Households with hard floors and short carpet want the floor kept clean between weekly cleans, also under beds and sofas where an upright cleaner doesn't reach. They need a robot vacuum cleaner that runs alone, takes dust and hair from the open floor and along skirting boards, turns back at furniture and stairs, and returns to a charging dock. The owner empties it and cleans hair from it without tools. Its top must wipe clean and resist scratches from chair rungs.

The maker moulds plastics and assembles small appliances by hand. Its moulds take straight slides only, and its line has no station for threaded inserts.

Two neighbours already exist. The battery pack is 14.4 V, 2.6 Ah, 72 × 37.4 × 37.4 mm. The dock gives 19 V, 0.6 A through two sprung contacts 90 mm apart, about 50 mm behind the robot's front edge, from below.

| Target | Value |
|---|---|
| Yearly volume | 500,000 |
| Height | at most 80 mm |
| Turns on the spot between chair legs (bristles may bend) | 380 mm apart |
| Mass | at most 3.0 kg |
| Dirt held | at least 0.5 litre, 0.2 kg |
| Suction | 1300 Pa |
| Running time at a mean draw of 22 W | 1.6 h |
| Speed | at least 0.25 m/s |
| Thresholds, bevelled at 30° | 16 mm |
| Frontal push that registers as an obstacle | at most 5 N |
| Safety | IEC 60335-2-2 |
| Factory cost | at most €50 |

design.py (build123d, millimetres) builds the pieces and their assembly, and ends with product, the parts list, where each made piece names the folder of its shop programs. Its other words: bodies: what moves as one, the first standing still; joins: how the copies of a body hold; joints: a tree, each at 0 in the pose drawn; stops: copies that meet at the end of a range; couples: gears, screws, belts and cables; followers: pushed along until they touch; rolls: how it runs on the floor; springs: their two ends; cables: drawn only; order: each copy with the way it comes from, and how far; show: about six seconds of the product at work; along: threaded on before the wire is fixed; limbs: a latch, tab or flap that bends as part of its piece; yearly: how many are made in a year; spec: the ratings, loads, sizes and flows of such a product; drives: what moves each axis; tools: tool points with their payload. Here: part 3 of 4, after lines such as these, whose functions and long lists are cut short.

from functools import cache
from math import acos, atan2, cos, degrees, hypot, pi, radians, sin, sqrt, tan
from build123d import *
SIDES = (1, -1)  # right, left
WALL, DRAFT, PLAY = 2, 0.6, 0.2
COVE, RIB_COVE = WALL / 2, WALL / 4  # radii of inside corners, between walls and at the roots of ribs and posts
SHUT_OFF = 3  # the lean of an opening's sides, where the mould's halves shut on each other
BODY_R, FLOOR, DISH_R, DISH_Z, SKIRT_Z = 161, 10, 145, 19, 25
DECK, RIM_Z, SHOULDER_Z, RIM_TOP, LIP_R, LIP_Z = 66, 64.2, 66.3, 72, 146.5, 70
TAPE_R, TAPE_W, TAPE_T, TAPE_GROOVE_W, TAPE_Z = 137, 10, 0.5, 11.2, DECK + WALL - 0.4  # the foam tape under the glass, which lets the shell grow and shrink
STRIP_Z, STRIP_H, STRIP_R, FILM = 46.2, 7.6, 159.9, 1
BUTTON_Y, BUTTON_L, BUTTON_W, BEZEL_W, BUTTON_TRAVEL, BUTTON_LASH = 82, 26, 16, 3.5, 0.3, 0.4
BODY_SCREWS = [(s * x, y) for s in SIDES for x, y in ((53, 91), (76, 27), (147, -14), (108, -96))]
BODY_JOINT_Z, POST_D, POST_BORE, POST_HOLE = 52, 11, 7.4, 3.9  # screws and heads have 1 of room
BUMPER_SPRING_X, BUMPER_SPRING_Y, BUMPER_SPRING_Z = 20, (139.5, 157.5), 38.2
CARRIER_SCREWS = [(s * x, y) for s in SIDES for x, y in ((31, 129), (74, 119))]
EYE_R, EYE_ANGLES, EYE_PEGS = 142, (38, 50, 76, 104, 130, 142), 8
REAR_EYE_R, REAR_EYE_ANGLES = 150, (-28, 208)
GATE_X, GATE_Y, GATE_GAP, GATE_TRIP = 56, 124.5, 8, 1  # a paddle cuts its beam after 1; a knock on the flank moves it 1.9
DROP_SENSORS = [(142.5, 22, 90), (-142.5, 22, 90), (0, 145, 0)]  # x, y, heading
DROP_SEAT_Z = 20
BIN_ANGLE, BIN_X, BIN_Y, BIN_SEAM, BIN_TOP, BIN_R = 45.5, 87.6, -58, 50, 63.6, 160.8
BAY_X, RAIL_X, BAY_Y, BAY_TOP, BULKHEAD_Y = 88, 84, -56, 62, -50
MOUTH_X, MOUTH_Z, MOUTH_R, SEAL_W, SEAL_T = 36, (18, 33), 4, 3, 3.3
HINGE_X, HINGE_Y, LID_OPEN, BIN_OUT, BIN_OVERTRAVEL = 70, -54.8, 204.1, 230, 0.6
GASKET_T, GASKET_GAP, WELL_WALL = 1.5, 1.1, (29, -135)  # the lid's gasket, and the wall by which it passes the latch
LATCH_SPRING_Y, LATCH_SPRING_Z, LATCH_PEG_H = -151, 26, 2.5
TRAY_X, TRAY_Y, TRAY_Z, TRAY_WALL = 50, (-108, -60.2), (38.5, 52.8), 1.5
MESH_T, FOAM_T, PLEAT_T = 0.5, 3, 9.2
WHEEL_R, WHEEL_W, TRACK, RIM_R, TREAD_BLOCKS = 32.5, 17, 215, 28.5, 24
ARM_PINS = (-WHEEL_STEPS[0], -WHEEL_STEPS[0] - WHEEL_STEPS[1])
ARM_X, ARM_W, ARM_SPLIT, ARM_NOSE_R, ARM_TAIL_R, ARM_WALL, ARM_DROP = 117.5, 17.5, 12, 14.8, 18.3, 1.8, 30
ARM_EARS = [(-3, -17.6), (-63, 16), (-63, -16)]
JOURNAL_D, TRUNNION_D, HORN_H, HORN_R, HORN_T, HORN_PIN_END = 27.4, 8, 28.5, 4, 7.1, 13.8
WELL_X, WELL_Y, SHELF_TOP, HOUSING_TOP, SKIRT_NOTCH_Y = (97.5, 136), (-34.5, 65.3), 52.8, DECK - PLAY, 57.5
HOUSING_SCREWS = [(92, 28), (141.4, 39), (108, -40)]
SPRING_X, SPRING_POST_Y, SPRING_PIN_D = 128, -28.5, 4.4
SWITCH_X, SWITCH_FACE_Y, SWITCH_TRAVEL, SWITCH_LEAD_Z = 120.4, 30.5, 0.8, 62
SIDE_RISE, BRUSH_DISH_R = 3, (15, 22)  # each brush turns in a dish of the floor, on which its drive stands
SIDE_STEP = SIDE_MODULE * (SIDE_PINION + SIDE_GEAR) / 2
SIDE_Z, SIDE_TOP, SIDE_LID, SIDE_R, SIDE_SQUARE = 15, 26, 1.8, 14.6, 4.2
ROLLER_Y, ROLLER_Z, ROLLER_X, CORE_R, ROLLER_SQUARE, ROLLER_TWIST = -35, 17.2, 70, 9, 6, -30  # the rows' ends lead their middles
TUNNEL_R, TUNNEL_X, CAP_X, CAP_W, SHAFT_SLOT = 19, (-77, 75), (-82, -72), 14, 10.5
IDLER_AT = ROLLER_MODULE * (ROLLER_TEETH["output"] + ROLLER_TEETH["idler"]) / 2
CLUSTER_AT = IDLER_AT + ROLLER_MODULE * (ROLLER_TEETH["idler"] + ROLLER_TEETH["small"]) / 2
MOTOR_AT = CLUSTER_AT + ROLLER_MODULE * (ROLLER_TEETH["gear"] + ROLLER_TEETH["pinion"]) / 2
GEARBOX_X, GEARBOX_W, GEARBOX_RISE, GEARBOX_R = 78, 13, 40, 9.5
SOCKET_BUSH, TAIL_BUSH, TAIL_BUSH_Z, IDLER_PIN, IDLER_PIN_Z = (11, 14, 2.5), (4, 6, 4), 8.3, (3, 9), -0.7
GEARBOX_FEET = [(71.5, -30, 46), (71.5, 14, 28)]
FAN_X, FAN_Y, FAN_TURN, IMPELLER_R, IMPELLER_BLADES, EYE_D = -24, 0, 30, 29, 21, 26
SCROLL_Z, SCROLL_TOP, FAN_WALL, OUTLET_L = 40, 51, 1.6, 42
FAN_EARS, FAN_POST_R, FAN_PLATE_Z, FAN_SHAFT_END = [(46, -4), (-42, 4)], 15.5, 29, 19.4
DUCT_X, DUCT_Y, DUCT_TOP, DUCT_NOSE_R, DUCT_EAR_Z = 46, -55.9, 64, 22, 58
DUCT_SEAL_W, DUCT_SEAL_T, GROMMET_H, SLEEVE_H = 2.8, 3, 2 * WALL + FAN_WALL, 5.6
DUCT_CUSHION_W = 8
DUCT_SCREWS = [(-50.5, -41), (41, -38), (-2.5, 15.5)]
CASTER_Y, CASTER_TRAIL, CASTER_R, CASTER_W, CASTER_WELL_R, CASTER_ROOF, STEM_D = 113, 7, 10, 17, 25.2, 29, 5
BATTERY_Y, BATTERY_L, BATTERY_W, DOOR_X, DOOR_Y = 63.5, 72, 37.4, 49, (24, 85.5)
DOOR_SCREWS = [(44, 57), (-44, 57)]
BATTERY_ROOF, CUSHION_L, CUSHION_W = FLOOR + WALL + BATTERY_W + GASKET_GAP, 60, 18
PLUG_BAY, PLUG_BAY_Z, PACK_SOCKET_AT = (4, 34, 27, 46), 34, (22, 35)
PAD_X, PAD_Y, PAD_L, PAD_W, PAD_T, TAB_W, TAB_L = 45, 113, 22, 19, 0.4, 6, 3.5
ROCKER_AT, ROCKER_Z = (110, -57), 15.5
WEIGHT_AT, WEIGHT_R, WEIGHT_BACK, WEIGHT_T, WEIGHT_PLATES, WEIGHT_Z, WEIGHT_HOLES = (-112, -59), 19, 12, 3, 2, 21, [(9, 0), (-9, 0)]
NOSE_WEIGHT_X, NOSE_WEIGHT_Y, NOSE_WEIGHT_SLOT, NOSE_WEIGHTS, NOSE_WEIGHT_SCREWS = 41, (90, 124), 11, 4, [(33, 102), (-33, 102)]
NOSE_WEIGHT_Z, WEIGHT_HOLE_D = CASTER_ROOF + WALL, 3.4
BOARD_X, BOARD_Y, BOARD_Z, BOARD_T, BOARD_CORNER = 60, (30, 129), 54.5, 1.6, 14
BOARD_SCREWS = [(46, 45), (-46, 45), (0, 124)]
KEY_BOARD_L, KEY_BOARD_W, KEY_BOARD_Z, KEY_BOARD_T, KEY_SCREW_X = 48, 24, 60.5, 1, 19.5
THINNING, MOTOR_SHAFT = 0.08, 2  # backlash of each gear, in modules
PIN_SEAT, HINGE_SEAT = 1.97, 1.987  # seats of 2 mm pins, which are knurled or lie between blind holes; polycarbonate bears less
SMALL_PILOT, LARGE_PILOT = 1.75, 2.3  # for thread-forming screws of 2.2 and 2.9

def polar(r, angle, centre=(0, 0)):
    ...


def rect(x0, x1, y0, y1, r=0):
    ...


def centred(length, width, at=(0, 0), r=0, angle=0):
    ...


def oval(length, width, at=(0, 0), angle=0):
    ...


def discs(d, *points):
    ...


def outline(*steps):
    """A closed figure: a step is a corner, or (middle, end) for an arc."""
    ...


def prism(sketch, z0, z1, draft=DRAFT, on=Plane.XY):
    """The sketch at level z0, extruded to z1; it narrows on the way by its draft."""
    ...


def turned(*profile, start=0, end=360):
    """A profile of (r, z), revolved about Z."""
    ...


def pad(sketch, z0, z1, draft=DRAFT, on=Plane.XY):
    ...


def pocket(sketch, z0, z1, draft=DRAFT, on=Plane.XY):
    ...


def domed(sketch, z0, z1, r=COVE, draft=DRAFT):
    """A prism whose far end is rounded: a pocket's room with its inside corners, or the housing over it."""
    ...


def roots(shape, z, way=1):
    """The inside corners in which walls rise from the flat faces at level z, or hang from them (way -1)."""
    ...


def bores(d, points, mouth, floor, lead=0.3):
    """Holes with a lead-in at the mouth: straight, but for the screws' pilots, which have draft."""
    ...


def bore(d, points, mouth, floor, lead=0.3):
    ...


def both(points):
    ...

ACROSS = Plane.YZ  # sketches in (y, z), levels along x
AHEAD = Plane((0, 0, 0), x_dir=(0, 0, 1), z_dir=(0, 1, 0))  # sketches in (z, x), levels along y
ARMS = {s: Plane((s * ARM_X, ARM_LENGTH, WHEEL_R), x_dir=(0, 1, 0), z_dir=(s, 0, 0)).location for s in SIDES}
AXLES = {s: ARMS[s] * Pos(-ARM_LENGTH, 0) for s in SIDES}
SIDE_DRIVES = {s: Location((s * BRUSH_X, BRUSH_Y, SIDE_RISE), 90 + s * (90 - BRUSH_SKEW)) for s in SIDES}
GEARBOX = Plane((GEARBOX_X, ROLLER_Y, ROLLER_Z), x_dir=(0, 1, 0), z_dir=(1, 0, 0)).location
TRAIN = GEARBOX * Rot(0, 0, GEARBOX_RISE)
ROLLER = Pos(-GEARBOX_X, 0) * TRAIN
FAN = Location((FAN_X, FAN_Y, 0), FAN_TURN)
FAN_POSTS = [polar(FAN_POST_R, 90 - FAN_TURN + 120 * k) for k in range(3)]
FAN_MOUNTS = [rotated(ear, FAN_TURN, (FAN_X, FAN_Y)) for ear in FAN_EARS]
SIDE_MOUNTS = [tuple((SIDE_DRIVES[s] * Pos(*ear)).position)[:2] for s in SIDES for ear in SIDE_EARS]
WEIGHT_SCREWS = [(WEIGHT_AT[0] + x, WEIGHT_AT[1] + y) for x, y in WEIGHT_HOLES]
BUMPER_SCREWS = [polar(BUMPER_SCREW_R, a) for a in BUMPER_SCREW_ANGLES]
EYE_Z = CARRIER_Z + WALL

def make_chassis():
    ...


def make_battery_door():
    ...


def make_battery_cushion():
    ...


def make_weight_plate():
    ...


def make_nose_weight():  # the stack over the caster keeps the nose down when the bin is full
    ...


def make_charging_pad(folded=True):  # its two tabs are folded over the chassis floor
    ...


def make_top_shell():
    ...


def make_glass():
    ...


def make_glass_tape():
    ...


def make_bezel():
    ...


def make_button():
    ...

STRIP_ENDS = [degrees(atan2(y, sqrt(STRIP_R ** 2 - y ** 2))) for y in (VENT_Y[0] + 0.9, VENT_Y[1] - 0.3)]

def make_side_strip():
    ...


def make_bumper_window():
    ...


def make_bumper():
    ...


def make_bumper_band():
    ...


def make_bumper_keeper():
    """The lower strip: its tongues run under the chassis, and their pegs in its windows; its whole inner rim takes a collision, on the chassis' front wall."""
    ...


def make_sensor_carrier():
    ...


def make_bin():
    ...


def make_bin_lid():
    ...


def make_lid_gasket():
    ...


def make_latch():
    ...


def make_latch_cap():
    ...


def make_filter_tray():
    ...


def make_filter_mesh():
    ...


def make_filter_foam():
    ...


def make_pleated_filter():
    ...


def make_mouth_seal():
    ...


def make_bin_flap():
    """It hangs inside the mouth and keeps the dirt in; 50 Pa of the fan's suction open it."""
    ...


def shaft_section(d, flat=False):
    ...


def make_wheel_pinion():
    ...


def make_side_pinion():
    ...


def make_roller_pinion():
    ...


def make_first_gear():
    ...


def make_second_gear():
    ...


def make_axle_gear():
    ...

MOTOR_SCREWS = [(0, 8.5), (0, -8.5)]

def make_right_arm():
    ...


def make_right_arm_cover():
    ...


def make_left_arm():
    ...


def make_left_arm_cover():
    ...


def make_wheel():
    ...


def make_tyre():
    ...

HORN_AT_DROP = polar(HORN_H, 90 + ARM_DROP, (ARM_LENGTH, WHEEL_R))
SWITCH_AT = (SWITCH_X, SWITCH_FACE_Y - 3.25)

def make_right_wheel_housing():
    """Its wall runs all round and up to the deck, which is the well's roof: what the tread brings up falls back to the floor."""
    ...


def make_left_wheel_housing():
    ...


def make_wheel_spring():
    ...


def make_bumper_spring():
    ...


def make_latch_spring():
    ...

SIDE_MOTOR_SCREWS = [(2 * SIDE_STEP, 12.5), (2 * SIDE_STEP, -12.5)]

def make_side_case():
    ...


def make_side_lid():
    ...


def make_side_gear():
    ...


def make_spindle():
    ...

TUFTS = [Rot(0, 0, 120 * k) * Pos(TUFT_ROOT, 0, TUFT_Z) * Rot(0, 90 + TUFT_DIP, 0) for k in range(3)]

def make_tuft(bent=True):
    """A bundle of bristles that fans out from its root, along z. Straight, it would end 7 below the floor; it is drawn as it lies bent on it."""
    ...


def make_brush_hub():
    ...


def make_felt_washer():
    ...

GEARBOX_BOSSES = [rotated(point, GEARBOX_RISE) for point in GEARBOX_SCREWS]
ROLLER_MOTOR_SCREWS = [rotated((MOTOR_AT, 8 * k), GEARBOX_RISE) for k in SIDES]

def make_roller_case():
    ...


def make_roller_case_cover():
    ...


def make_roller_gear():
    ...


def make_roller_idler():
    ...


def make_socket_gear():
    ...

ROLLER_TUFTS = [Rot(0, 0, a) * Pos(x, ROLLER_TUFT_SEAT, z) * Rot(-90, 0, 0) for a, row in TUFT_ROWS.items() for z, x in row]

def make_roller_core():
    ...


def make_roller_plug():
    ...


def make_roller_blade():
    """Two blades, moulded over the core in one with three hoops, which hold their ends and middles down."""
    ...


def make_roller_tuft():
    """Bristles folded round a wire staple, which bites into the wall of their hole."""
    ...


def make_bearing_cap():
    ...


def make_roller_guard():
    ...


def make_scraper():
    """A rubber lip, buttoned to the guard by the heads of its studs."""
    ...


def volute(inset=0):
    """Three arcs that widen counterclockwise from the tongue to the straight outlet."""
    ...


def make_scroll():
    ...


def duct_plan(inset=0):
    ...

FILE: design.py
@cache
def make_scroll_lid():
    """It closes the scroll and is the duct's floor."""
    top = SCROLL_TOP + FAN_WALL
    with BuildPart() as lid:
        add([prism(plan, SCROLL_TOP, top, 0) for plan in (volute().moved(FAN), duct_plan(), discs(11, *DUCT_SCREWS))])
        add((prism(volute(FAN_WALL + 0.1), SCROLL_TOP, SCROLL_TOP - 1, 0) - prism(volute(FAN_WALL + 1.2), SCROLL_TOP, SCROLL_TOP - 1, 0) & prism(rect(-20, 60, -60, 60), 0, DECK, 0)).moved(FAN))  # spigot
        pad(discs(4.8, *DUCT_SCREWS), top, DUCT_EAR_Z)
        bore(SMALL_PILOT, DUCT_SCREWS, DUCT_EAR_Z, SCROLL_TOP + 1)
        bore(EYE_D + 3.6, [(FAN_X, FAN_Y)], top, SCROLL_TOP)
    return lid.part


def duct_room():
    """It runs out through the mouth, where the mould shuts on its sides."""
    with BuildSketch() as plan:
        add(duct_plan(FAN_WALL))
        fillet([corner for corner in plan.vertices() if corner.X > FAN_X and corner.Y > DUCT_Y], 2 * FAN_WALL)
    return domed(plan.sketch, SCROLL_TOP + FAN_WALL, DUCT_TOP - FAN_WALL, FAN_WALL / 2, SHUT_OFF)


def duct_ears():
    return [oval(10, 5, polar(2.5, way, ear), way) for ear, way in zip(DUCT_SCREWS, (0, 219, 219))]


@cache
def make_duct():
    low = SCROLL_TOP + FAN_WALL
    with BuildPart() as duct:
        pad(duct_plan(), low, DUCT_TOP)
        fillet([edge for edge in duct.edges().group_by(Axis.Z)[-1] if edge.center().Y > DUCT_Y + 1], 1.5)
        add([prism(ear, DUCT_EAR_Z, DUCT_EAR_Z + FAN_WALL, 0) for ear in duct_ears()])
        add(duct_room(), mode=Mode.SUBTRACT)
        bore(2.4, DUCT_SCREWS, DUCT_EAR_Z, DUCT_EAR_Z + FAN_WALL)
    return duct.part


def duct_mouth(inset):
    return SCROLL_TOP + inset, DUCT_TOP - inset, inset - DUCT_X, DUCT_X - inset


@cache
def make_duct_seal():
    """A foam frame on the duct's mouth, which the bin squeezes by 30 %."""
    with BuildPart() as seal:
        pad(rect(*duct_mouth(0), 1), 0, DUCT_SEAL_T, 0)
        pocket(rect(*duct_mouth(DUCT_SEAL_W), 1), 0, DUCT_SEAL_T, 0)
    return seal.part


@cache
def make_duct_cushion():
    """Between the fan unit and the bulkhead, so that it touches the chassis through rubber and foam only."""
    with BuildPart() as cushion:
        pad(centred(CUSHION_L, DUCT_CUSHION_W, r=2), 0, GASKET_T, 0)
    return cushion.part


BLADE_Z, BLADE_COVE = (SCROLL_Z + 3.6, SCROLL_TOP - 2.4), 0.6


@cache
def make_impeller():
    low, high = BLADE_Z
    root, middle, tip = EYE_D / 2 + 0.5, 21, IMPELLER_R - 0.2
    lead = [degrees(0.65 / r) for r in (root, middle, tip)]
    blade = outline(polar(root, -lead[0]), (polar(middle, -19 - lead[1] * 1.2), polar(tip, -36 - lead[2] * 1.4)), polar(tip, -36 + lead[2] * 1.4), (polar(middle, -19 + lead[1] * 1.2), polar(root, lead[0])))
    with BuildPart() as impeller:
        add(turned((0, low - 1.2), (IMPELLER_R + WALL, low - 1.2), (IMPELLER_R + WALL, low), (6, low), (3.4, low + 1), (3.1, high + 1.2), (0, high + 1.2)))
        one = prism(blade, low, high)
        add([one.moved(Rot(0, 0, 360 * k / IMPELLER_BLADES)) for k in range(IMPELLER_BLADES)])
        fillet([edge for edge in roots(impeller.part, low) if not edge.is_closed], BLADE_COVE)
        add(prism(discs(2 * IMPELLER_R), SCROLL_Z, SCROLL_TOP, 0), mode=Mode.INTERSECT)
        bore(2.97, [(0, 0)], low - 1.2, FAN_PLATE_Z + FAN_SHAFT_END)
    return impeller.part


@cache
def make_impeller_shroud():
    low, r = BLADE_Z[1], EYE_D / 2
    with BuildPart() as shroud:
        add(turned((r + 0.5, low), (IMPELLER_R, low), (IMPELLER_R, low - 0.8), (IMPELLER_R + 1, low - 0.8), (IMPELLER_R + 0.95, low + 1.2), (r + 1.3, low + 1.2), (r + 1.2, low + 3.6), (r, low + 3.6), (r + 0.05, low + 0.5)))
    return shroud.part


# ---------------------------------------------------------------- caster: its roller trails along -y
CASTER_TOP = CASTER_ROOF - 2


def caster_pocket():
    return domed(centred(CASTER_W + 1, 2 * CASTER_R + 2, (0, -CASTER_TRAIL), 1.5), 0, 2 * CASTER_R + 1)


def caster_pin_hole():
    return prism(discs(PIN_SEAT, (-CASTER_TRAIL, CASTER_R)), -30, 30, 0, ACROSS)


@cache
def make_caster_fork():
    hood = 2 * CASTER_R + 2.8
    with BuildPart() as fork:
        bowl = turned((0, 6), (14, 6), ((20, 9), (22.6, 15)), (22.75, hood), (0, hood))
        add(bowl)
        add(turned((0, 7.8), (13.6, 7.8), ((18.6, 10.2), (20.8, 15.2)), (20.95, hood), (0, hood)), mode=Mode.SUBTRACT)
        add(prism(centred(CASTER_W + 4.6, 2 * CASTER_R + 5.6, (0, -CASTER_TRAIL), 2.8), 6, hood) & bowl)
        fillet(roots(fork.part, 7.8).filter_by(GeomType.LINE), 0.9)
        add([prism(centred(44, 4.2, (0, -CASTER_TRAIL)), 6, CASTER_R + 2.4) & bowl, prism(discs(STEM_D + 4), hood - 1, CASTER_TOP)])
        fillet(roots(fork.part, hood), RIB_COVE)
        add([prism(centred(0.8, 13, (x, 12.5)), 5, 12, 0) - bowl.moved(Pos(0, 0, 0.4)) for x in (-6, 0, 6)], mode=Mode.SUBTRACT)  # three lines along the skid
        add([caster_pocket(), caster_pin_hole(), *bores(STEM_D - 0.06, [(0, 0)], CASTER_TOP, 2 * CASTER_R)], mode=Mode.SUBTRACT)
    return fork.part


@cache
def make_caster_roller():
    half = CASTER_W / 2
    with BuildPart() as roller:
        add(turned((1.1, -half), (2.8, -half), (3, -1), (7, -1), (7.15, 0.4 - half), (8.7, 0.4 - half), ((CASTER_R, 0), (8.7, half - 0.4)), (7.15, half - 0.4), (7, 1), (3, 1), (2.8, half), (1.1, half)))
    return roller.part


STEM_Z, STEM_GROOVE = (2 * CASTER_R + 1.4, CASTER_ROOF + 14), (CASTER_ROOF + 10.9, CASTER_ROOF + 12.5)
COLLAR_R, GROOVE_D = 4.2, 4


@cache
def make_caster_stem():
    r, (low, high) = STEM_D / 2, STEM_Z
    with BuildPart() as stem:
        add(turned((0, low), (r - 0.3, low), (r, low + 0.3), (r, CASTER_TOP), (COLLAR_R, CASTER_TOP), (COLLAR_R, CASTER_TOP + 1), (r, CASTER_TOP + 1),
                   (r, STEM_GROOVE[0]), (GROOVE_D / 2, STEM_GROOVE[0]), (GROOVE_D / 2, STEM_GROOVE[1]), (r, STEM_GROOVE[1]), (r, high - 0.3), (r - 0.3, high), (0, high)))
    return stem.part


# ---------------------------------------------------------------- boards
BOARD_OUTLINE = [(-BOARD_X, BOARD_Y[0]), (BOARD_X, BOARD_Y[0]), (BOARD_X, BOARD_Y[1] - BOARD_CORNER), (BOARD_X - BOARD_CORNER, BOARD_Y[1]),
                 (BOARD_CORNER - BOARD_X, BOARD_Y[1]), (-BOARD_X, BOARD_Y[1] - BOARD_CORNER)]
BOARD_HOLES = [(*point, 3.2) for point in BOARD_SCREWS] + [(*point, 8) for point in BODY_SCREWS[::4]]
KEY_BOARD_OUTLINE = [(i * KEY_BOARD_L / 2, k * KEY_BOARD_W / 2) for i, k in ((-1, -1), (1, -1), (1, 1), (-1, 1))]
KEY_BOARD_HOLES = [(s * KEY_SCREW_X, 0, 2.4) for s in SIDES]

# JST side-entry connectors: pitch, the socket's length beyond its contacts, its depth and height, and how far its plug stands out
SERIES = {"PH": (2, 5.9, 7.6, 5.5, 2), "GH": (1.25, 4.5, 4.05, 4.25, 2.5), "XH": (2.5, 4.9, 7, 6.1, 2.5)}
# name: series, contacts, the middle of its mouth (x, y), the way that it faces
SOCKETS = {
    "battery": ("XH", 5, 19, BOARD_Y[0], -90), "switch": ("XH", 4, 44, BOARD_Y[0], -90), "roller": ("PH", 2, 32, BOARD_Y[0] + 1, -90),
    "fan": ("PH", 4, 4, BOARD_Y[0] + 1, -90), "pads": ("PH", 2, 16, BOARD_Y[1] - 1, 90), "button": ("GH", 5, -38.6, 100, 90),
    "front receiver": ("GH", 3, -10, BOARD_Y[1] - 1, 90), "front drop": ("GH", 4, -20.5, BOARD_Y[1] - 1, 90),
    **{f"{side} {name}": (series, count, s * x, y, 90 - s * turn) for s, side in zip(SIDES, ("right", "left")) for name, series, count, x, y, turn in (
        ("receiver", "GH", 3, BOARD_X - 1, 36, 90), ("lift", "GH", 2, BOARD_X - 1, 45, 90), ("wheel", "PH", 5, BOARD_X - 1, 60, 90), ("brush", "PH", 2, BOARD_X - 1, 76, 90),
        ("drop", "GH", 4, BOARD_X - 1, 100.5, 90), ("gate", "GH", 3, BOARD_X - 1, 109.7, 90),
        ("outer eye", "GH", 4, 52.3, 121.3, 45), ("middle eye", "GH", 4, 39.7, BOARD_Y[1] - 1, 0), ("inner eye", "GH", 4, 30, BOARD_Y[1] - 1, 0))},
}
KEY_SOCKET = ("GH", 4, -15, KEY_BOARD_W / 2 - 1, 90)


def bare_board(corners, holes, thickness):
    with BuildPart() as board:
        pad(outline(*corners), 0, thickness, 0)
        add([prism(discs(d, (x, y)), 0, thickness, 0) for x, y, d in holes], mode=Mode.SUBTRACT)
    return board.part


@cache
def make_main_board():
    return bare_board(BOARD_OUTLINE, BOARD_HOLES, BOARD_T)


@cache
def make_button_board():
    return bare_board(KEY_BOARD_OUTLINE, KEY_BOARD_HOLES, KEY_BOARD_T)


# ---------------------------------------------------------------- bought parts
@cache
def make_screw(d, length, tapping=True):
    """Pan head with a cross recess; the origin lies under the head."""
    head, high = (1.9 * d, 0.83 * d) if tapping else {2.5: (5, 2.1), 3: (5.6, 2.4)}[d]
    tip = [(0.1 * d, -length), (d / 2, 0.8 * d - length)] if tapping else [(0.38 * d, -length), (d / 2, 0.12 * d - length)]
    with BuildPart() as screw:
        add(turned((0, -length), *tip, (d / 2, 0), (head / 2, 0), (head / 2, 0.55 * high), (0.32 * head, high), (0, high)))
        for angle in (0, 90):
            pocket(centred(0.5 * head, 0.2 * d, angle=angle), high, 0.4 * high, 0)
    return screw.part


@cache
def make_pin(d, length):
    with BuildPart() as pin:
        add(turned((0, 0), (0.4 * d, 0), (d / 2, 0.1 * d), (d / 2, length - 0.1 * d), (0.4 * d, length), (0, length)))
    return pin.part


@cache
def make_ring(bore_d, outer, length):
    with BuildPart() as ring:
        add(turned((bore_d / 2, 0), (outer / 2, 0), (outer / 2, length), (bore_d / 2, length)))
    return ring.part

@cache
def make_motor_can(d, length, boss_d, screws, thread):
    """A brushed motor's can with its two face holes and two terminals; the shaft leaves along +z."""
    with BuildPart() as can:
        add(turned((1.03, 1.5), (boss_d / 2, 1.5), (boss_d / 2, 0), (d / 2 - 0.8, 0), (d / 2, -0.8), (d / 2, -length), (3.2, -length), (3.2, -length - 1), (1.03, -length - 1)))
        pocket(discs(thread, (0, screws / 2), (0, -screws / 2)), 0, -4, 0)
        add([prism(centred(0.5, 2, (s * (d / 2 - 3), 0)), -length, -length - 3, 0) for s in SIDES])
    return can.part


@cache
def make_wheel_motor():
    """With the Hall board of its encoder on the terminals."""
    with BuildPart() as motor:
        add(make_motor_can(24.4, 31, 6.4, 17, 3))
        add(turned((3.5, -33), (11.5, -33), (11.5, -34.2), (3.5, -34.2)))
        pad(centred(4, 9, (-9, 0)), -34.2, -38.5, 0)
    return motor.part


@cache
def make_armature(back, front, encoder=False):
    with BuildPart() as armature:
        pad(discs(MOTOR_SHAFT - 0.02), -back, front - 6, 0)
        pad(shaft_section(MOTOR_SHAFT - 0.02, flat=encoder), front - 6, front, 0)
        if encoder:
            pad(discs(12), -back, 2.5 - back, 0)  # magnet ring
        else:
            pad(discs(MOTOR_SHAFT + 0.015), front - 3, front, 0)  # straight knurl
    return armature.part


@cache
def make_fan_stator():
    with BuildPart() as stator:
        add([prism(discs(26), -1.6, 0, 0), *[prism(oval(12, 6, polar(FAN_POST_R - 3, a), a), -1.6, 0, 0) for a in (60, 180, 300)]])
        add(turned((1.53, 0), (4, 0), (4, 2), (9.5, 2), (9.5, 7), (4, 7), (4, 8.4), (1.53, 8.4)))
        pocket(discs(2.4, *FAN_POSTS), -1.6, 0, 0)
    return stator.part


@cache
def make_fan_rotor():
    with BuildPart() as rotor:
        add(turned((0, 0.3), (1.5, 0.3), (1.5, 8.6), (10, 8.6), (10, 1.2), (12, 1.2), (12, 9.8), (1.5, 9.8), (1.5, FAN_SHAFT_END), (0, FAN_SHAFT_END)))
        pad(discs(3.05), FAN_SHAFT_END - 5, FAN_SHAFT_END - 0.3, 0)  # straight knurl
    return rotor.part


@cache
def make_grommet():
    with BuildPart() as grommet:
        add(turned((2, 0), (3.7, 0), (3.7, WALL), (3, WALL), (3, WALL + FAN_WALL), (3.7, WALL + FAN_WALL), (3.7, GROMMET_H), (2, GROMMET_H)))
    return grommet.part


@cache
def make_grommet_sleeve():
    """It takes the screw's force, and limits the grommet's squeeze."""
    with BuildPart() as sleeve:
        add(turned((1.55, 0), (2, 0), (2, SLEEVE_H - 0.5), (3.7, SLEEVE_H - 0.5), (3.7, SLEEVE_H), (1.55, SLEEVE_H)))
    return sleeve.part


@cache
def make_battery():
    with BuildPart() as pack:
        pad(centred(BATTERY_W, BATTERY_W, (0, BATTERY_W / 2), 9), -BATTERY_L / 2, BATTERY_L / 2, 0, ACROSS)
    return pack.part


def panel_wings(x, width, root):
    """Two sprung wings that open behind a panel, which lies under z = 0."""
    for s in SIDES:
        pocket(centred(3.2, width + 1, (s * x, 0)), root, 0.5 - WALL, 0)
        pad(outline((root, s * (x - 0.6)), (root, s * x), (-WALL - 0.05, s * (x + 0.6)), (-WALL - 0.05, s * x)), -width / 2, width / 2, 0, AHEAD)


@cache
def make_battery_socket():
    with BuildPart() as socket:
        pad(centred(15.5, 6), -7, 7, 0)
        pad(centred(18.5, 8), 0, 1.2, 0)
        pocket(centred(13, 4.4), 7, 1, 0)
        panel_wings(7.75, 3, -6.5)
    return socket.part


@cache
def make_battery_plug():
    with BuildPart() as plug:
        pad(centred(13.04, 4.44), 1, 7, 0)
        pad(centred(14, 5.4), 7, 13, 0)
    return plug.part


@cache
def make_rocker():
    with BuildPart() as rocker:
        pad(centred(21, 15), 0, 2, 0)
        pad(centred(19, 12.7), 0, -11, 0)
        panel_wings(9.5, 4, -9)
        pad(outline((2, -8.3), (5.1, 8.3), (2, 8.3)), -5, 5, 0, AHEAD)
        add([prism(centred(0.8, 4.8, (3.5 * s, 0)), -11, -17.1, 0) for s in SIDES])
    return rocker.part


def sensor_pegs():
    pad(discs(1.9, (0, EYE_PEGS / 2), (0, -EYE_PEGS / 2)), 0, -2, 0)


@cache
def make_eye(lenses):
    """An infrared module that looks along +x: an emitter and a receiver, or a receiver alone."""
    with BuildPart() as eye:
        pad(centred(6, 13, r=1), 0, 17, 0)
        sensor_pegs()
        pad(discs(5, *[(6 * (k - (lenses - 1) / 2), STRIP_Z + 0.5 - EYE_Z) for k in range(lenses)]), 3, 5, 20, ACROSS)
    return eye.part


@cache
def make_gate():
    with BuildPart() as gate:
        pad(centred(6, GATE_GAP + 7), 0, 11, 0)
        pocket(centred(6, GATE_GAP), 3, 11, 0)
        sensor_pegs()
    return gate.part


@cache
def make_drop_sensor():
    with BuildPart() as sensor:
        pad(centred(19, 7.4, r=1), 0, 8, 0)
        pad(centred(11.6, 4.9), 0, -3, 0)
        for s in SIDES:  # two sprung hooks
            pocket(centred(2.6, 5, (7.1 * s, 0)), 0, 6, 0)
            pad(outline((6, 6.6 * s), (6, 7.4 * s), (-WALL - 0.05, 7.4 * s), (-WALL - 0.05, 8 * s), (-3.6, 7.3 * s), (-3.6, 6.6 * s)), -2, 2, 0, AHEAD)
    return sensor.part


@cache
def make_drop_switch():
    with BuildPart() as switch:
        pad(centred(5.8, 6.5), 0, 12.8, 0)
        pad(discs(1.64, (0, 1.7), (0, -1.7)), 0, -1.8, 0)
        pocket(discs(2.5, (HORN_AT_DROP[1] - SHELF_TOP, 0)), 3.25, 0.25, 0, AHEAD)
    return switch.part


@cache
def make_tact_switch():
    with BuildPart() as switch:
        pad(centred(6, 6), 0, 3.4, 0)
        pocket(discs(3.6), 3.4, 2.3 - BUTTON_TRAVEL, 0)
    return switch.part


def plug_block(series, count, grow=0):
    """The plug's nose inside the socket, with the rib that keys it."""
    pitch, _, depth, height, _ = SERIES[series]
    width = (count - 1) * pitch + 1.6 * pitch + 2 * grow
    return [prism(centred(width, height - 1.8 + 2 * grow, (0, height / 2 - 0.3)), 0, 1 - depth, 0, ACROSS), prism(centred(pitch, 1, (0, height - 1.1)), 0, 1 - depth, 0, ACROSS)]


@cache
def make_socket(series, count):
    """Its mouth faces +x at the origin."""
    pitch, ends, depth, height, _ = SERIES[series]
    with BuildPart() as socket:
        pad(rect(-depth, 0, *(s * ((count - 1) * pitch + ends) / 2 for s in SIDES)), 0, height, 0)
        add(plug_block(series, count), mode=Mode.SUBTRACT)
    return socket.part


@cache
def make_plug(series, count):
    pitch, _, _, height, out = SERIES[series]
    with BuildPart() as plug:
        add(plug_block(series, count, 0.02))
        pad(centred((count + 0.9) * pitch, height - 1, (0, height / 2)), 0, out, 0, ACROSS)
    return plug.part


@cache
def make_plunger(d, length):
    with BuildPart() as plunger:
        pad(discs(d), 0, length, 0)
    return plunger.part


@cache
def make_o_ring(bore_d, cord):
    with BuildPart() as ring:
        Torus((bore_d + cord) / 2, cord / 2)
    return ring.part


# ---------------------------------------------------------------- assembly
FLIP = Rot(180, 0, 0)
ALONG_Y = Rot(-90, 0, 0)
MOTOR_Z = SIDE_TOP + SIDE_LID
BRUSHES = {s: SIDE_DRIVES[s] * Rot(0, 0, 90 * s) for s in SIDES}
CASTER = Pos(0, CASTER_Y)
CASTER_AXLE = Pos(0, CASTER_Y - CASTER_TRAIL, CASTER_R) * Rot(0, 90, 0)
FILTER_Z = TRAY_Z[0] + TRAY_WALL
PLUNGER_L, PLUNGER_TIP = 3.75, HORN_AT_DROP[0] - HORN_R + SWITCH_TRAVEL
KEY_Z = KEY_BOARD_Z + KEY_BOARD_T
PORTS = {name: (series, count, Location((x, y, BOARD_Z + BOARD_T), way)) for name, (series, count, x, y, way) in SOCKETS.items()}
PORTS["button board"] = (*KEY_SOCKET[:2], Pos(0, BUTTON_Y, KEY_Z) * Location((*KEY_SOCKET[2:4], 0), KEY_SOCKET[4]))


def ports(*size):
    return [place for series, count, place in PORTS.values() if (series, count) == size]


if __name__ == "__main__":
    small_screw, large_screw, long_screw = make_screw(2.2, 6.5), make_screw(2.9, 9.5), make_screw(2.9, 13)
    assembly = Compound(children=[
        Pos() * make_chassis(),  # Chassis-1
        Pos() * make_top_shell(),  # Top shell-1
        Pos(0, 0, TAPE_Z) * make_glass_tape(),  # Glass tape-1
        Pos(0, 0, DECK + WALL) * make_glass(),  # Glass-1
        Pos() * make_bezel(),  # Bezel-1
        Pos() * make_button(),  # Button-1
        *[Pos(0, 0, STRIP_Z) * Rot(0, 0, 90 - s * (90 - sum(STRIP_ENDS) / 2)) * make_side_strip() for s in SIDES],  # Side strip
        *[Pos(*p, BODY_JOINT_Z - WALL) * FLIP * large_screw for p in BODY_SCREWS],  # Body screw
        Pos() * make_bumper(),  # Bumper-1
        Pos() * make_bumper_window(),  # Bumper window-1
        Pos() * make_bumper_band(),  # Bumper band-1
        Pos() * make_bumper_keeper(),  # Bumper keeper-1
        *[Pos(*p, SKIRT_Z - WALL) * FLIP * small_screw for p in BUMPER_SCREWS],  # Bumper screw
        *[Pos(s * BUMPER_SPRING_X, BUMPER_SPRING_Y[0], BUMPER_SPRING_Z) * ALONG_Y * make_bumper_spring() for s in SIDES],  # Bumper spring
        Pos() * make_sensor_carrier(),  # Sensor carrier-1
        *[Pos(*p, EYE_Z) * large_screw for p in CARRIER_SCREWS],  # Carrier screw
        *[Rot(0, 0, a) * Pos(EYE_R, 0, EYE_Z) * make_eye(2) for a in EYE_ANGLES],  # Obstacle sensor
        *[Rot(0, 0, a) * Pos(r, 0, EYE_Z) * make_eye(1) for a, r in ((90, EYE_R), *((a, REAR_EYE_R) for a in REAR_EYE_ANGLES))],  # Infrared receiver
        *[Pos(s * GATE_X, GATE_Y, EYE_Z) * Rot(0, 0, 90) * make_gate() for s in SIDES],  # Bumper gate
        *[Location((x, y, DROP_SEAT_Z), heading) * make_drop_sensor() for x, y, heading in DROP_SENSORS],  # Drop sensor
        Pos() * make_bin(),  # Bin-1
        Pos() * make_bin_flap(),  # Bin flap-1
        Pos() * make_bin_lid(),  # Bin lid-1
        Pos(0, 0, BIN_SEAM + GASKET_GAP - GASKET_T) * make_lid_gasket(),  # Lid gasket-1
        *[Pos(s * HINGE_X - 4, HINGE_Y, BIN_SEAM) * Rot(0, 90, 0) * make_pin(2, 8) for s in SIDES],  # Hinge pin
        Pos() * make_latch(),  # Latch-1
        Pos() * make_latch_cap(),  # Latch cap-1
        Pos(0, LATCH_SPRING_Y, LATCH_SPRING_Z) * make_latch_spring(),  # Latch spring-1
        Pos() * make_filter_tray(),  # Filter tray-1
        Pos(0, 0, FILTER_Z) * make_filter_mesh(),  # Filter mesh-1
        Pos(0, 0, FILTER_Z + MESH_T) * make_filter_foam(),  # Filter foam-1
        Pos(0, 0, FILTER_Z + MESH_T + FOAM_T) * make_pleated_filter(),  # Pleated filter-1
        Pos(0, BAY_Y, FLOOR) * Rot(-DRAFT, 0, 0) * Pos(0, -SEAL_T, -FLOOR) * AHEAD.location * make_mouth_seal(),  # Mouth seal-1
        ARMS[1] * make_right_arm(),  # Right arm-1
        ARMS[-1] * make_left_arm(),  # Left arm-1
        ARMS[1] * make_right_arm_cover(),  # Right arm cover-1
        ARMS[-1] * make_left_arm_cover(),  # Left arm cover-1
        *[ARMS[s] * Pos(x, s * y, ARM_SPLIT + WALL) * small_screw for s in SIDES for x, y in ARM_EARS],  # Arm screw
        *[ARMS[s] * Pos(0, s * HORN_H, HORN_PIN_END) * make_ring(2.7, 6, 0.5) for s in SIDES],  # Hook washer
        *[ARMS[s] * Pos(0, s * HORN_H, HORN_PIN_END + 0.5) * small_screw for s in SIDES],  # Hook screw
        *[ARMS[s] * make_wheel_motor() for s in SIDES],  # Wheel motor
        *[ARMS[s] * make_armature(38, 8.6, True) for s in SIDES],  # Wheel armature
        *[ARMS[s] * Pos(*p, WALL) * make_screw(3, 5, False) for s in SIDES for p in MOTOR_SCREWS],  # Wheel motor screw
        *[ARMS[s] * Pos(0, 0, 3) * make_wheel_pinion() for s in SIDES],  # Wheel pinion
        *[ARMS[s] * Pos(x, 0, 0.8) * make_pin(2, 16) for s in SIDES for x in ARM_PINS],  # Arm pin
        *[ARMS[s] * Pos(ARM_PINS[0], 0) * make_first_gear() for s in SIDES],  # First gear
        *[ARMS[s] * Pos(ARM_PINS[1], 0) * make_second_gear() for s in SIDES],  # Second gear
        *[AXLES[s] * make_axle_gear() for s in SIDES],  # Axle gear
        *[AXLES[s] * Pos(0, 0, -3) * make_ring(8, 11, 5) for s in SIDES],  # Axle bush
        *[AXLES[s] * make_wheel() for s in SIDES],  # Wheel
        *[AXLES[s] * make_tyre() for s in SIDES],  # Tyre
        *[AXLES[s] * Pos(0, 0, -15) * FLIP * large_screw for s in SIDES],  # Wheel screw
        Pos() * make_right_wheel_housing(),  # Right wheel housing-1
        Pos() * make_left_wheel_housing(),  # Left wheel housing-1
        *[Pos(*p, WHEEL_R + WALL) * large_screw for p in both(HOUSING_SCREWS)],  # Housing screw
        *[Pos(s * SPRING_X, SPRING_POST_Y + SPRING_PIN_D / 2, WHEEL_R + HORN_H) * ALONG_Y * make_wheel_spring() for s in SIDES],  # Wheel spring
        *[Pos(*p, SHELF_TOP) * make_drop_switch() for p in both([SWITCH_AT])],  # Wheel switch
        *[Pos(s * SWITCH_X, PLUNGER_TIP - PLUNGER_L, HORN_AT_DROP[1]) * ALONG_Y * make_plunger(2.4, PLUNGER_L) for s in SIDES],  # Wheel switch plunger
        *[SIDE_DRIVES[s] * make_side_case() for s in SIDES],  # Side case
        *[SIDE_DRIVES[s] * make_side_lid() for s in SIDES],  # Side lid
        *[Pos(*p, SIDE_RISE + MOTOR_Z) * long_screw for p in SIDE_MOUNTS],  # Side drive screw
        *[SIDE_DRIVES[s] * Pos(2 * SIDE_STEP, 0, MOTOR_Z) * FLIP * make_motor_can(32, 19.5, 6.2, 25, 2.5) for s in SIDES],  # Side motor
        *[SIDE_DRIVES[s] * Pos(2 * SIDE_STEP, 0, MOTOR_Z) * FLIP * make_armature(20, 6.8) for s in SIDES],  # Side armature
        *[SIDE_DRIVES[s] * Pos(*p, SIDE_TOP) * FLIP * make_screw(2.5, 5, False) for s in SIDES for p in SIDE_MOTOR_SCREWS],  # Side motor screw
        *[SIDE_DRIVES[s] * Pos(2 * SIDE_STEP, 0, 21.1) * make_side_pinion() for s in SIDES],  # Side pinion
        *[SIDE_DRIVES[s] * Pos(SIDE_STEP, 0, SIDE_Z + 0.2) * make_pin(2, 12) for s in SIDES],  # Side pin
        *[SIDE_DRIVES[s] * Pos(SIDE_STEP, 0) * make_side_gear() for s in SIDES],  # Side gear
        *[BRUSHES[s] * make_spindle() for s in SIDES],  # Spindle
        *[SIDE_DRIVES[s] * Pos(0, 0, FLOOR + 3) * make_ring(6, 9, 4) for s in SIDES],  # Spindle bush
        *[SIDE_DRIVES[s] * Pos(0, 0, FLOOR + WALL) * make_felt_washer() for s in SIDES],  # Felt washer
        *[BRUSHES[s] * make_brush_hub() for s in SIDES],  # Brush hub
        *[BRUSHES[s] * place * make_tuft() for s in SIDES for place in TUFTS],  # Tuft
        GEARBOX * make_roller_case(),  # Roller case-1
        GEARBOX * make_roller_case_cover(),  # Roller case cover-1
        *[GEARBOX * Pos(*p, GEARBOX_W + WALL) * small_screw for p in GEARBOX_BOSSES],  # Roller case screw
        *[Pos(x, y, z + WALL) * large_screw for x, y, z in GEARBOX_FEET],  # Roller drive screw
        TRAIN * Pos(MOTOR_AT, 0) * make_motor_can(27.7, 38, 10, 16, 2.5),  # Roller motor-1
        TRAIN * Pos(MOTOR_AT, 0) * make_armature(39, 12.7),  # Roller armature-1
        *[GEARBOX * Pos(*p, WALL) * make_screw(2.5, 5, False) for p in ROLLER_MOTOR_SCREWS],  # Roller motor screw
        TRAIN * Pos(MOTOR_AT, 0, 7.6) * make_roller_pinion(),  # Roller pinion-1
        TRAIN * Pos(CLUSTER_AT, 0, 0.7) * make_pin(2, 14),  # Roller gear pin-1
        TRAIN * Pos(CLUSTER_AT, 0) * make_roller_gear(),  # Roller gear-1
        TRAIN * Pos(IDLER_AT, 0) * make_roller_idler(),  # Roller idler-1
        TRAIN * Pos(IDLER_AT, 0, IDLER_PIN_Z) * make_pin(*IDLER_PIN),  # Idler pin-1
        TRAIN * make_socket_gear(),  # Socket gear-1
        TRAIN * make_ring(*SOCKET_BUSH),  # Socket bush-1
        TRAIN * Pos(0, 0, TAIL_BUSH_Z) * make_ring(*TAIL_BUSH),  # Tail bush-1
        ROLLER * make_roller_core(),  # Roller core-1
        ROLLER * make_roller_plug(),  # Roller plug-1
        ROLLER * make_roller_blade(),  # Roller blade-1
        *[ROLLER * place * make_roller_tuft() for place in ROLLER_TUFTS],  # Roller tuft
        *[ROLLER * Pos(0, 0, z) * make_felt_washer() for z in (ROLLER_X + 1, CAP_X[1])],  # Felt washer
        ROLLER * Pos(0, 0, -ROLLER_X - 6.5) * make_pin(3, 12),  # Roller pin-1
        ROLLER * Pos(0, 0, CAP_X[1] - 3) * make_ring(3, 4.3, 3),  # Roller bearing inner ring-1
        ROLLER * Pos(0, 0, CAP_X[1] - 3) * make_ring(4.6, 7, 3),  # Roller bearing outer ring-1
        Pos(-GEARBOX_X, 0) * GEARBOX * make_bearing_cap(),  # Bearing cap-1
        Pos() * make_roller_guard(),  # Roller guard-1
        Pos() * make_scraper(),  # Scraper-1
        FAN * make_scroll(),  # Scroll-1
        Pos() * make_scroll_lid(),  # Scroll lid-1
        Pos() * make_duct(),  # Duct-1
        Pos(0, DUCT_Y - DUCT_SEAL_T) * AHEAD.location * make_duct_seal(),  # Duct seal-1
        Pos(0, BULKHEAD_Y + 1.3, SCROLL_TOP - GASKET_T) * make_duct_cushion(),  # Duct cushion-1
        *[Pos(*p, DUCT_EAR_Z + FAN_WALL) * small_screw for p in DUCT_SCREWS],  # Duct screw
        FAN * make_impeller(),  # Impeller-1
        FAN * make_impeller_shroud(),  # Impeller shroud-1
        FAN * Pos(0, 0, FAN_PLATE_Z) * make_fan_stator(),  # Fan stator-1
        FAN * Pos(0, 0, FAN_PLATE_Z) * make_fan_rotor(),  # Fan rotor-1
        *[FAN * Pos(*p, FAN_PLATE_Z - 1.6) * FLIP * small_screw for p in FAN_POSTS],  # Fan motor screw
        *[Pos(*p, SCROLL_Z - WALL) * make_grommet() for p in FAN_MOUNTS],  # Grommet
        *[Pos(*p, SCROLL_Z - WALL) * make_grommet_sleeve() for p in FAN_MOUNTS],  # Grommet sleeve
        *[Pos(*p, SCROLL_Z - WALL + SLEEVE_H) * long_screw for p in FAN_MOUNTS],  # Fan screw
        CASTER * make_caster_fork(),  # Caster fork-1
        CASTER * make_caster_stem(),  # Caster stem-1
        CASTER * Pos(0, 0, sum(STEM_GROOVE) / 2) * make_o_ring(GROOVE_D, 1),  # Caster ring-1
        CASTER_AXLE * make_caster_roller(),  # Caster roller-1
        CASTER_AXLE * Pos(0, 0, -16) * make_pin(2, 32),  # Caster pin-1
        Pos(0, BATTERY_Y, FLOOR + WALL) * make_battery(),  # Battery-1
        Pos(0, BATTERY_Y, BATTERY_ROOF - GASKET_T) * make_battery_cushion(),  # Battery cushion-1
        Pos(*PACK_SOCKET_AT, PLUG_BAY_Z) * FLIP * make_battery_socket(),  # Battery socket-1
        Pos(*PACK_SOCKET_AT, PLUG_BAY_Z) * FLIP * make_battery_plug(),  # Battery plug-1
        Pos() * make_battery_door(),  # Battery door-1
        *[Pos(*p, FLOOR + 2.4) * FLIP * small_screw for p in DOOR_SCREWS],  # Door screw
        *[Pos(s * PAD_X, PAD_Y, FLOOR - PAD_T) * make_charging_pad() for s in SIDES],  # Charging pad
        Pos(*ROCKER_AT, ROCKER_Z) * FLIP * make_rocker(),  # Power switch-1
        *[Pos(*WEIGHT_AT, WEIGHT_Z + k * WEIGHT_T) * make_weight_plate() for k in range(WEIGHT_PLATES)],  # Weight plate
        *[Pos(*p, WEIGHT_Z + WEIGHT_PLATES * WEIGHT_T) * long_screw for p in WEIGHT_SCREWS],  # Weight screw
        *[Pos(0, 0, NOSE_WEIGHT_Z + k * WEIGHT_T) * make_nose_weight() for k in range(NOSE_WEIGHTS)],  # Nose weight
        *[Pos(*p, NOSE_WEIGHT_Z + NOSE_WEIGHTS * WEIGHT_T) * make_screw(2.9, 19) for p in NOSE_WEIGHT_SCREWS],  # Nose weight screw
        Pos(0, 0, BOARD_Z) * make_main_board(),  # Main board-1
        *[Pos(*p, BOARD_Z + BOARD_T) * large_screw for p in BOARD_SCREWS],  # Board screw
        Pos(0, BUTTON_Y, KEY_BOARD_Z) * make_button_board(),  # Button board-1
        *[Pos(s * KEY_SCREW_X, BUTTON_Y, KEY_BOARD_Z) * FLIP * small_screw for s in SIDES],  # Button board screw
        Pos(0, BUTTON_Y, KEY_Z) * make_tact_switch(),  # Button switch-1
        Pos(0, BUTTON_Y, KEY_Z + 2.3) * make_plunger(3.5, 2),  # Button switch plunger-1
        *[place * make_socket("PH", 2) for place in ports("PH", 2)],  # PH2 socket
        *[place * make_socket("PH", 4) for place in ports("PH", 4)],  # PH4 socket
        *[place * make_socket("PH", 5) for place in ports("PH", 5)],  # PH5 socket
        *[place * make_socket("XH", 4) for place in ports("XH", 4)],  # XH4 socket
        *[place * make_socket("XH", 5) for place in ports("XH", 5)],  # XH5 socket
        *[place * make_socket("GH", 2) for place in ports("GH", 2)],  # GH2 socket
        *[place * make_socket("GH", 3) for place in ports("GH", 3)],  # GH3 socket
        *[place * make_socket("GH", 4) for place in ports("GH", 4)],  # GH4 socket
        *[place * make_socket("GH", 5) for place in ports("GH", 5)],  # GH5 socket
        *[place * make_plug("PH", 2) for place in ports("PH", 2)],  # PH2 plug
        *[place * make_plug("PH", 4) for place in ports("PH", 4)],  # PH4 plug
        *[place * make_plug("PH", 5) for place in ports("PH", 5)],  # PH5 plug
        *[place * make_plug("XH", 4) for place in ports("XH", 4)],  # XH4 plug
        *[place * make_plug("XH", 5) for place in ports("XH", 5)],  # XH5 plug
        *[place * make_plug("GH", 2) for place in ports("GH", 2)],  # GH2 plug
        *[place * make_plug("GH", 3) for place in ports("GH", 3)],  # GH3 plug
        *[place * make_plug("GH", 4) for place in ports("GH", 4)],  # GH4 plug
        *[place * make_plug("GH", 5) for place in ports("GH", 5)],  # GH5 plug
    ])


# ---------------------------------------------------------------- the product
def made(material, finish, *names, **more):
    return {name: {"folder": name.lower().replace(" ", "_"), "material": material, "finish": finish, **more} for name in names}


def bought(what, *names, **more):
    return {name: {"bought": what, **more} for name in names}


def face_threads(spacing, d, pitch):
    return [{"male": False, "d": d, "pitch": pitch, "from": [0, s * spacing / 2, 0], "to": [0, s * spacing / 2, -4]} for s in SIDES]


def copies(name, first, last):
    return [f"{name}-{k}" for k in range(first, last + 1)]


def of_side(name, k, each):
    return copies(name, each * (k - 1) + 1, each * k)


def at(place, *point):
    return [round(v, 3) for v in (place * Pos(*(point or (0, 0, 0)))).position]


def hinge(name, on, place, axis, **more):
    return {"name": name, "type": "hinge", "on": on, "moves": name, "at": place, "axis": axis, **more}


def slide(name, on, place, axis, travel, **more):
    return {"name": name, "type": "slide", "on": on, "moves": name, "at": place, "axis": axis, "range": [0, travel], **more}


def mesh(follows, drive, ratio, *between):
    return {"follows": follows, "drive": drive, "ratio": -ratio, "between": list(between)}


def put(names, way=None, travel=70, **more):
    return {"put": [names] if isinstance(names, str) else names, **({"from": way, "travel": travel} if way else {}), **more}


def group(name, *steps):
    return {"group": name, "steps": list(steps)}


X, Y, UP, DOWN, BACK, LEFT = [1, 0, 0], [0, 1, 0], [0, 0, 1], [0, 0, -1], [0, -1, 0], [-1, 0, 0]
WHITE, BLACK, GREY, SMOKE, NATURAL = "#e9ecf2 plastic", "#26272a plastic", "#565b64 plastic", "#3d3f45 plastic", "#efebdd plastic"
WHEEL_MOTOR = "brushed DC motor 370, 12 V 3 W, 5600 rpm, with magnet ring and Hall encoder"
SIDE_MOTOR = "brushed DC motor 500 flat, 12 V 1.2 W, 3600 rpm, knurled 2 mm shaft"
ROLLER_MOTOR_NAME = "brushed DC motor 385, 14.4 V 10 W, 6500 rpm, knurled 2 mm shaft"
FAN_MOTOR = "brushless outer-rotor motor 14.4 V 15 W, 15000 rpm, two ball bearings, knurled 3 mm shaft, on its driver board"
HANDS = [(1, 1, "right", "Right"), (2, -1, "left", "Left")]
BRISTLES = copies("Roller tuft", 1, len(ROLLER_TUFTS))
CONNECTORS = sorted({port[:2] for port in PORTS.values()})
SOCKET_COPIES, PLUG_COPIES = ({name: f"{series}{count} {half}-{ports(series, count).index(place) + 1}" for name, (series, count, place) in PORTS.items()} for half in ("socket", "plug"))

pieces = {
    **made("ABS", BLACK, "Bumper keeper", "Sensor carrier", "Right arm", "Left arm", "Wheel", "Side case", "Bearing cap"),
    **made("PBT-GF30", BLACK, "Right arm cover", "Left arm cover", "Right wheel housing", "Left wheel housing", "Side lid", "Roller case", "Roller case cover"),
    **made("ABS V0", BLACK, "Chassis", "Battery door"),  # they enclose the pack
    **made("PC-ABS", WHITE, "Top shell", "Bumper"),
    **made("PC-ABS", GREY, "Roller core", "Roller plug"),
    **made("PC-ABS", BLACK, "Roller guard"),
    **made("ABS", "chrome", "Bezel"),
    **made("PC", "#a4adb8 plastic", "Button"),
    **made("PC", "#1b1410 plastic", "Side strip", "Bumper window"),
    **made("PC", SMOKE, "Bin", "Bin lid", "Latch cap"),
    **made("ABS", "#b9bcc4 plastic", "Latch"),
    **made("TPU", "#565b64 rubber", "Filter tray"),
    **made("ABS", GREY, "Scroll", "Scroll lid", "Duct"),
    **made("PA6-GF30", "#30333a plastic", "Impeller", "Impeller shroud"),
    # all gears and their pins are greased before their cases are closed
    **made("acetal (POM)", NATURAL, "First gear", "Axle gear", "Spindle", "Roller gear", "Socket gear"),
    **made("PA6", NATURAL, "Wheel pinion", "Second gear", "Side gear", "Roller idler"),
    **made("acetal (POM)", BLACK, "Caster fork"),
    **made("PA6", BLACK, "Caster roller"),
    **made("TPU", "#55575a rubber", "Tyre"),
    **made("TPU", "#3f6fd0 plastic", "Brush hub"),
    **made("TPU", "#45484e rubber", "Roller blade"),
    **made("rubber NBR", "#45484e rubber", "Bumper band", "Scraper", "Bin flap"),
    # soft closed-cell EPDM sponge, which lets no air through and takes 10 kPa to squeeze by 30 %
    **made("foam", "black foam", "Mouth seal", "Duct seal", "Lid gasket"),
    # soft open-cell polyether foam of 25 kg/m3
    **made("foam", "black foam", "Battery cushion", "Duct cushion", "Filter foam"),
    **made("fabric", "white fabric", "Filter mesh"),
    **made("felt", "grey felt", "Felt washer"),
    **made("brass C360", "brass", "Side pinion", "Roller pinion"),
    **made("brass C260", "nickel", "Charging pad", set=True),
    **made("cold-heading steel C10C", "zinc steel", "Caster stem"),
    **made("stainless steel 304", "stainless steel", "Wheel spring", "Bumper spring", "Latch spring"),
    **made("galvanised steel DX51D", "zinc steel", "Weight plate", "Nose weight"),
    **made("FR4", "blue", "Main board", "Button board"),
    **bought("toughened glass disc 287 x 2.5, back painted white", "Glass", material="glass", finish="#d9dde4 paint", grams=400),
    **bought("double-sided acrylic foam tape 10 x 0.5", "Glass tape", material="foam", finish="grey foam", grams=3.5),
    **bought("TAPPING 2.9x9.5", "Body screw", "Carrier screw", "Wheel screw", "Housing screw", "Roller drive screw", "Board screw"),
    **bought("TAPPING 2.2x6.5", "Bumper screw", "Arm screw", "Hook screw", "Roller case screw", "Duct screw", "Fan motor screw", "Door screw", "Button board screw"),
    **bought("TAPPING 2.9x13", "Side drive screw", "Fan screw", "Weight screw"),
    **bought("TAPPING 2.9x19", "Nose weight screw"),
    **bought("ISO7089 M2.5", "Hook washer"),
    # the motors' screws come with a nylon locking patch; no liquid thread locker, which cracks ABS
    **bought("ISO7045 M3x5", "Wheel motor screw"),
    **bought("ISO7045 M2.5x5", "Side motor screw", "Roller motor screw"),
    **bought("knurled steel pin 2 x 8", "Hinge pin", material="stainless steel 304", finish="steel"),
    **bought("knurled steel pin 2 x 32", "Caster pin", material="stainless steel 304", finish="steel"),
    **bought("ISO2338 2x12", "Side pin"), **bought("ISO2338 2x14", "Roller gear pin"),
    **bought("ISO2338 2x16", "Arm pin"),
    **bought("half-knurled steel pin 3 x 12", "Roller pin", material="stainless steel 304", finish="steel"),
    **bought("half-knurled steel pin 3 x 9", "Idler pin", material="stainless steel 304", finish="steel"),
    **bought("ORING 4x1", "Caster ring"),
    **bought("BEARING 683", "Roller bearing inner ring", "Roller bearing outer ring"),
    **bought("sintered bronze bush 8 x 11 x 5", "Axle bush", material="sintered bronze", finish="bronze", grams=1.5),
    **bought("sintered bronze bush 6 x 9 x 4", "Spindle bush", material="sintered bronze", finish="bronze", grams=1),
    **bought("sintered bronze bush 11 x 14 x 2.5", "Socket bush", material="sintered bronze", finish="bronze", grams=1),
    **bought("sintered bronze bush 4 x 6 x 4", "Tail bush", material="sintered bronze", finish="bronze", grams=0.4),
    **bought(WHEEL_MOTOR, "Wheel motor", finish="zinc steel", grams=60, threads=face_threads(17, 3, 0.5)),
    **bought(WHEEL_MOTOR, "Wheel armature", finish="steel", grams=3),
    **bought(SIDE_MOTOR, "Side motor", finish="#c9b25a paint", grams=46, threads=face_threads(25, 2.5, 0.45)),
    **bought(SIDE_MOTOR, "Side armature", finish="steel", grams=0.7),
    **bought(ROLLER_MOTOR_NAME, "Roller motor", finish="zinc steel", grams=85, threads=face_threads(16, 2.5, 0.45)),
    **bought(ROLLER_MOTOR_NAME, "Roller armature", finish="steel", grams=1.3),
    **bought(FAN_MOTOR, "Fan stator", finish="green paint", grams=22),
    **bought(FAN_MOTOR, "Fan rotor", finish="zinc steel", grams=13),
    **bought("lithium-ion pack 14.4 V 2600 mAh, 6 A peak, four 18650 cells with protection board and thermistor", "Battery", finish="#a8d878 plastic", grams=200),
    **bought("SWITCH rocker", "Power switch", finish="red plastic"),
    **bought("subminiature microswitch 30 V 0.1 A", "Wheel switch", "Wheel switch plunger", finish="black plastic"),
    **bought("tactile push switch 6 x 6 x 4.3, 12 V 50 mA", "Button switch", "Button switch plunger", finish="black plastic"),
    **bought("infrared reflex sensor module 3.3 V", "Obstacle sensor", finish="black plastic", grams=2),
    **bought("infrared receiver module 38 kHz 3.3 V", "Infrared receiver", finish="black plastic", grams=2),
    **bought("slotted optical sensor 3.3 V, 8 mm gap", "Bumper gate", finish="black plastic", grams=1),
    **bought("infrared cliff sensor module 3.3 V", "Drop sensor", finish="black plastic", grams=3),
    **bought("pleated fine-dust filter 97.2 x 45 x 9.2", "Pleated filter", material="card", finish="white paper", grams=8),
    **bought("nylon bristle tuft 2.6 x 55", "Tuft", material="PA6", finish="#4a4a4c plastic", grams=0.3, flexible=True),
    **bought("nylon bristle tuft 2.4 x 10, with its wire staple", "Roller tuft", material="PA6", finish="#3f6fd0 plastic", grams=0.06, flexible=True),
    **{f"{series}{count} {half}": {"bought": f"JST {series} {half}, {count} contacts", "finish": NATURAL, "grams": 0.1 * count} for series, count in CONNECTORS for half in ("socket", "plug")},

    **bought("JST SM panel socket, 5 contacts", "Battery socket", finish="black plastic", grams=1),
    **bought("JST SM plug, 5 contacts", "Battery plug", finish="black plastic", grams=0.8),
    **bought("rubber grommet 4 x 6 x 1.6", "Grommet", material="rubber NBR", finish="black rubber", grams=0.2),
    **bought("flanged steel spacer 3.1 x 4 x 5.6", "Grommet sleeve", material="mild steel S235", finish="zinc steel", grams=0.35),
}

bodies = {
    "frame": ["Chassis-1"],
    "bumper": ["Bumper-1", "Bumper window-1", "Bumper band-1", "Bumper keeper-1", *copies("Bumper screw", 1, 6)],
    "button": ["Button-1", "Button switch plunger-1"],
    "bin": ["Bin-1", "Bin flap-1", "Latch cap-1", "Latch spring-1", "Hinge pin-1", "Hinge pin-2"],
    "lid": ["Bin lid-1", "Lid gasket-1", "Filter tray-1", "Filter mesh-1", "Filter foam-1", "Pleated filter-1"],
    "latch": ["Latch-1"],
    # the socket gear stays in its case when the roller is drawn off its square
    "roller": ["Roller core-1", "Roller plug-1", "Roller pin-1", "Roller bearing inner ring-1", "Socket gear-1", "Roller blade-1", *BRISTLES, *copies("Felt washer", 3, 4)],
    "roller idler": ["Roller idler-1"],
    "roller gear": ["Roller gear-1"],
    "roller rotor": ["Roller armature-1", "Roller pinion-1"],
    "fan": ["Fan rotor-1", "Impeller-1", "Impeller shroud-1"],
    "caster": ["Caster fork-1", "Caster stem-1", "Caster ring-1", "Caster pin-1"],
    "caster roller": ["Caster roller-1"],
}
joins = [
    ["Glass tape-1", "Top shell-1", "glue"], ["Glass-1", "Glass tape-1", "glue"], ["Bezel-1", "Glass-1", "glue"], ["Button switch-1", "Button board-1", "solder"],
    ["Bumper window-1", "Bumper-1", "glue"], ["Bumper band-1", "Bumper-1", "glue"],
    *[[name, "Sensor carrier-1", "glue"] for name in (*copies("Obstacle sensor", 1, 6), "Infrared receiver-1", *copies("Bumper gate", 1, 2))],
    *[[name, "Chassis-1", "glue"] for name in copies("Infrared receiver", 2, 3)], *[[name, "Chassis-1", "snap"] for name in (*copies("Drop sensor", 1, 3), "Power switch-1", "Battery socket-1")],
    ["Latch cap-1", "Bin-1", "weld"], ["Bin flap-1", "Bin-1", "glue"], ["Filter tray-1", "Bin lid-1", "snap"], ["Filter foam-1", "Filter tray-1", "press"], ["Pleated filter-1", "Filter tray-1", "press"],
    ["Lid gasket-1", "Bin lid-1", "glue"], ["Mouth seal-1", "Chassis-1", "glue"], ["Battery cushion-1", "Chassis-1", "glue"],
    ["Roller pinion-1", "Roller armature-1", "press"], ["Roller gear pin-1", "Roller case-1", "press"], ["Roller gear pin-1", "Roller case cover-1", "press"],
    ["Idler pin-1", "Roller case-1", "press"], ["Socket bush-1", "Roller case-1", "press"], ["Tail bush-1", "Roller case cover-1", "press"],
    ["Roller plug-1", "Roller core-1", "weld"], ["Roller pin-1", "Roller plug-1", "press"], ["Roller bearing inner ring-1", "Roller pin-1", "press"],
    ["Roller bearing outer ring-1", "Bearing cap-1", "press"], ["Felt washer-3", "Roller core-1", "glue"], ["Felt washer-4", "Roller plug-1", "glue"],
    ["Roller blade-1", "Roller core-1", "overmould"], *[[name, "Roller core-1", "press"] for name in BRISTLES],
    ["Roller guard-1", "Chassis-1", "snap"], ["Scraper-1", "Roller guard-1", "snap"],
    ["Scroll lid-1", "Scroll-1", "weld"], ["Impeller shroud-1", "Impeller-1", "weld"], ["Impeller-1", "Fan rotor-1", "press"],
    *[["Duct seal-1", name, "glue"] for name in ("Duct-1", "Scroll lid-1")], ["Duct cushion-1", "Scroll lid-1", "glue"],
    *[[SOCKET_COPIES[name], "Main board-1" if name in SOCKETS else "Button board-1", "solder"] for name in PORTS],
    *[[PLUG_COPIES[name], SOCKET_COPIES[name], "press"] for name in PORTS], ["Battery plug-1", "Battery socket-1", "press"],
    ["Caster stem-1", "Caster fork-1", "press"], ["Caster pin-1", "Caster fork-1", "press"],
]
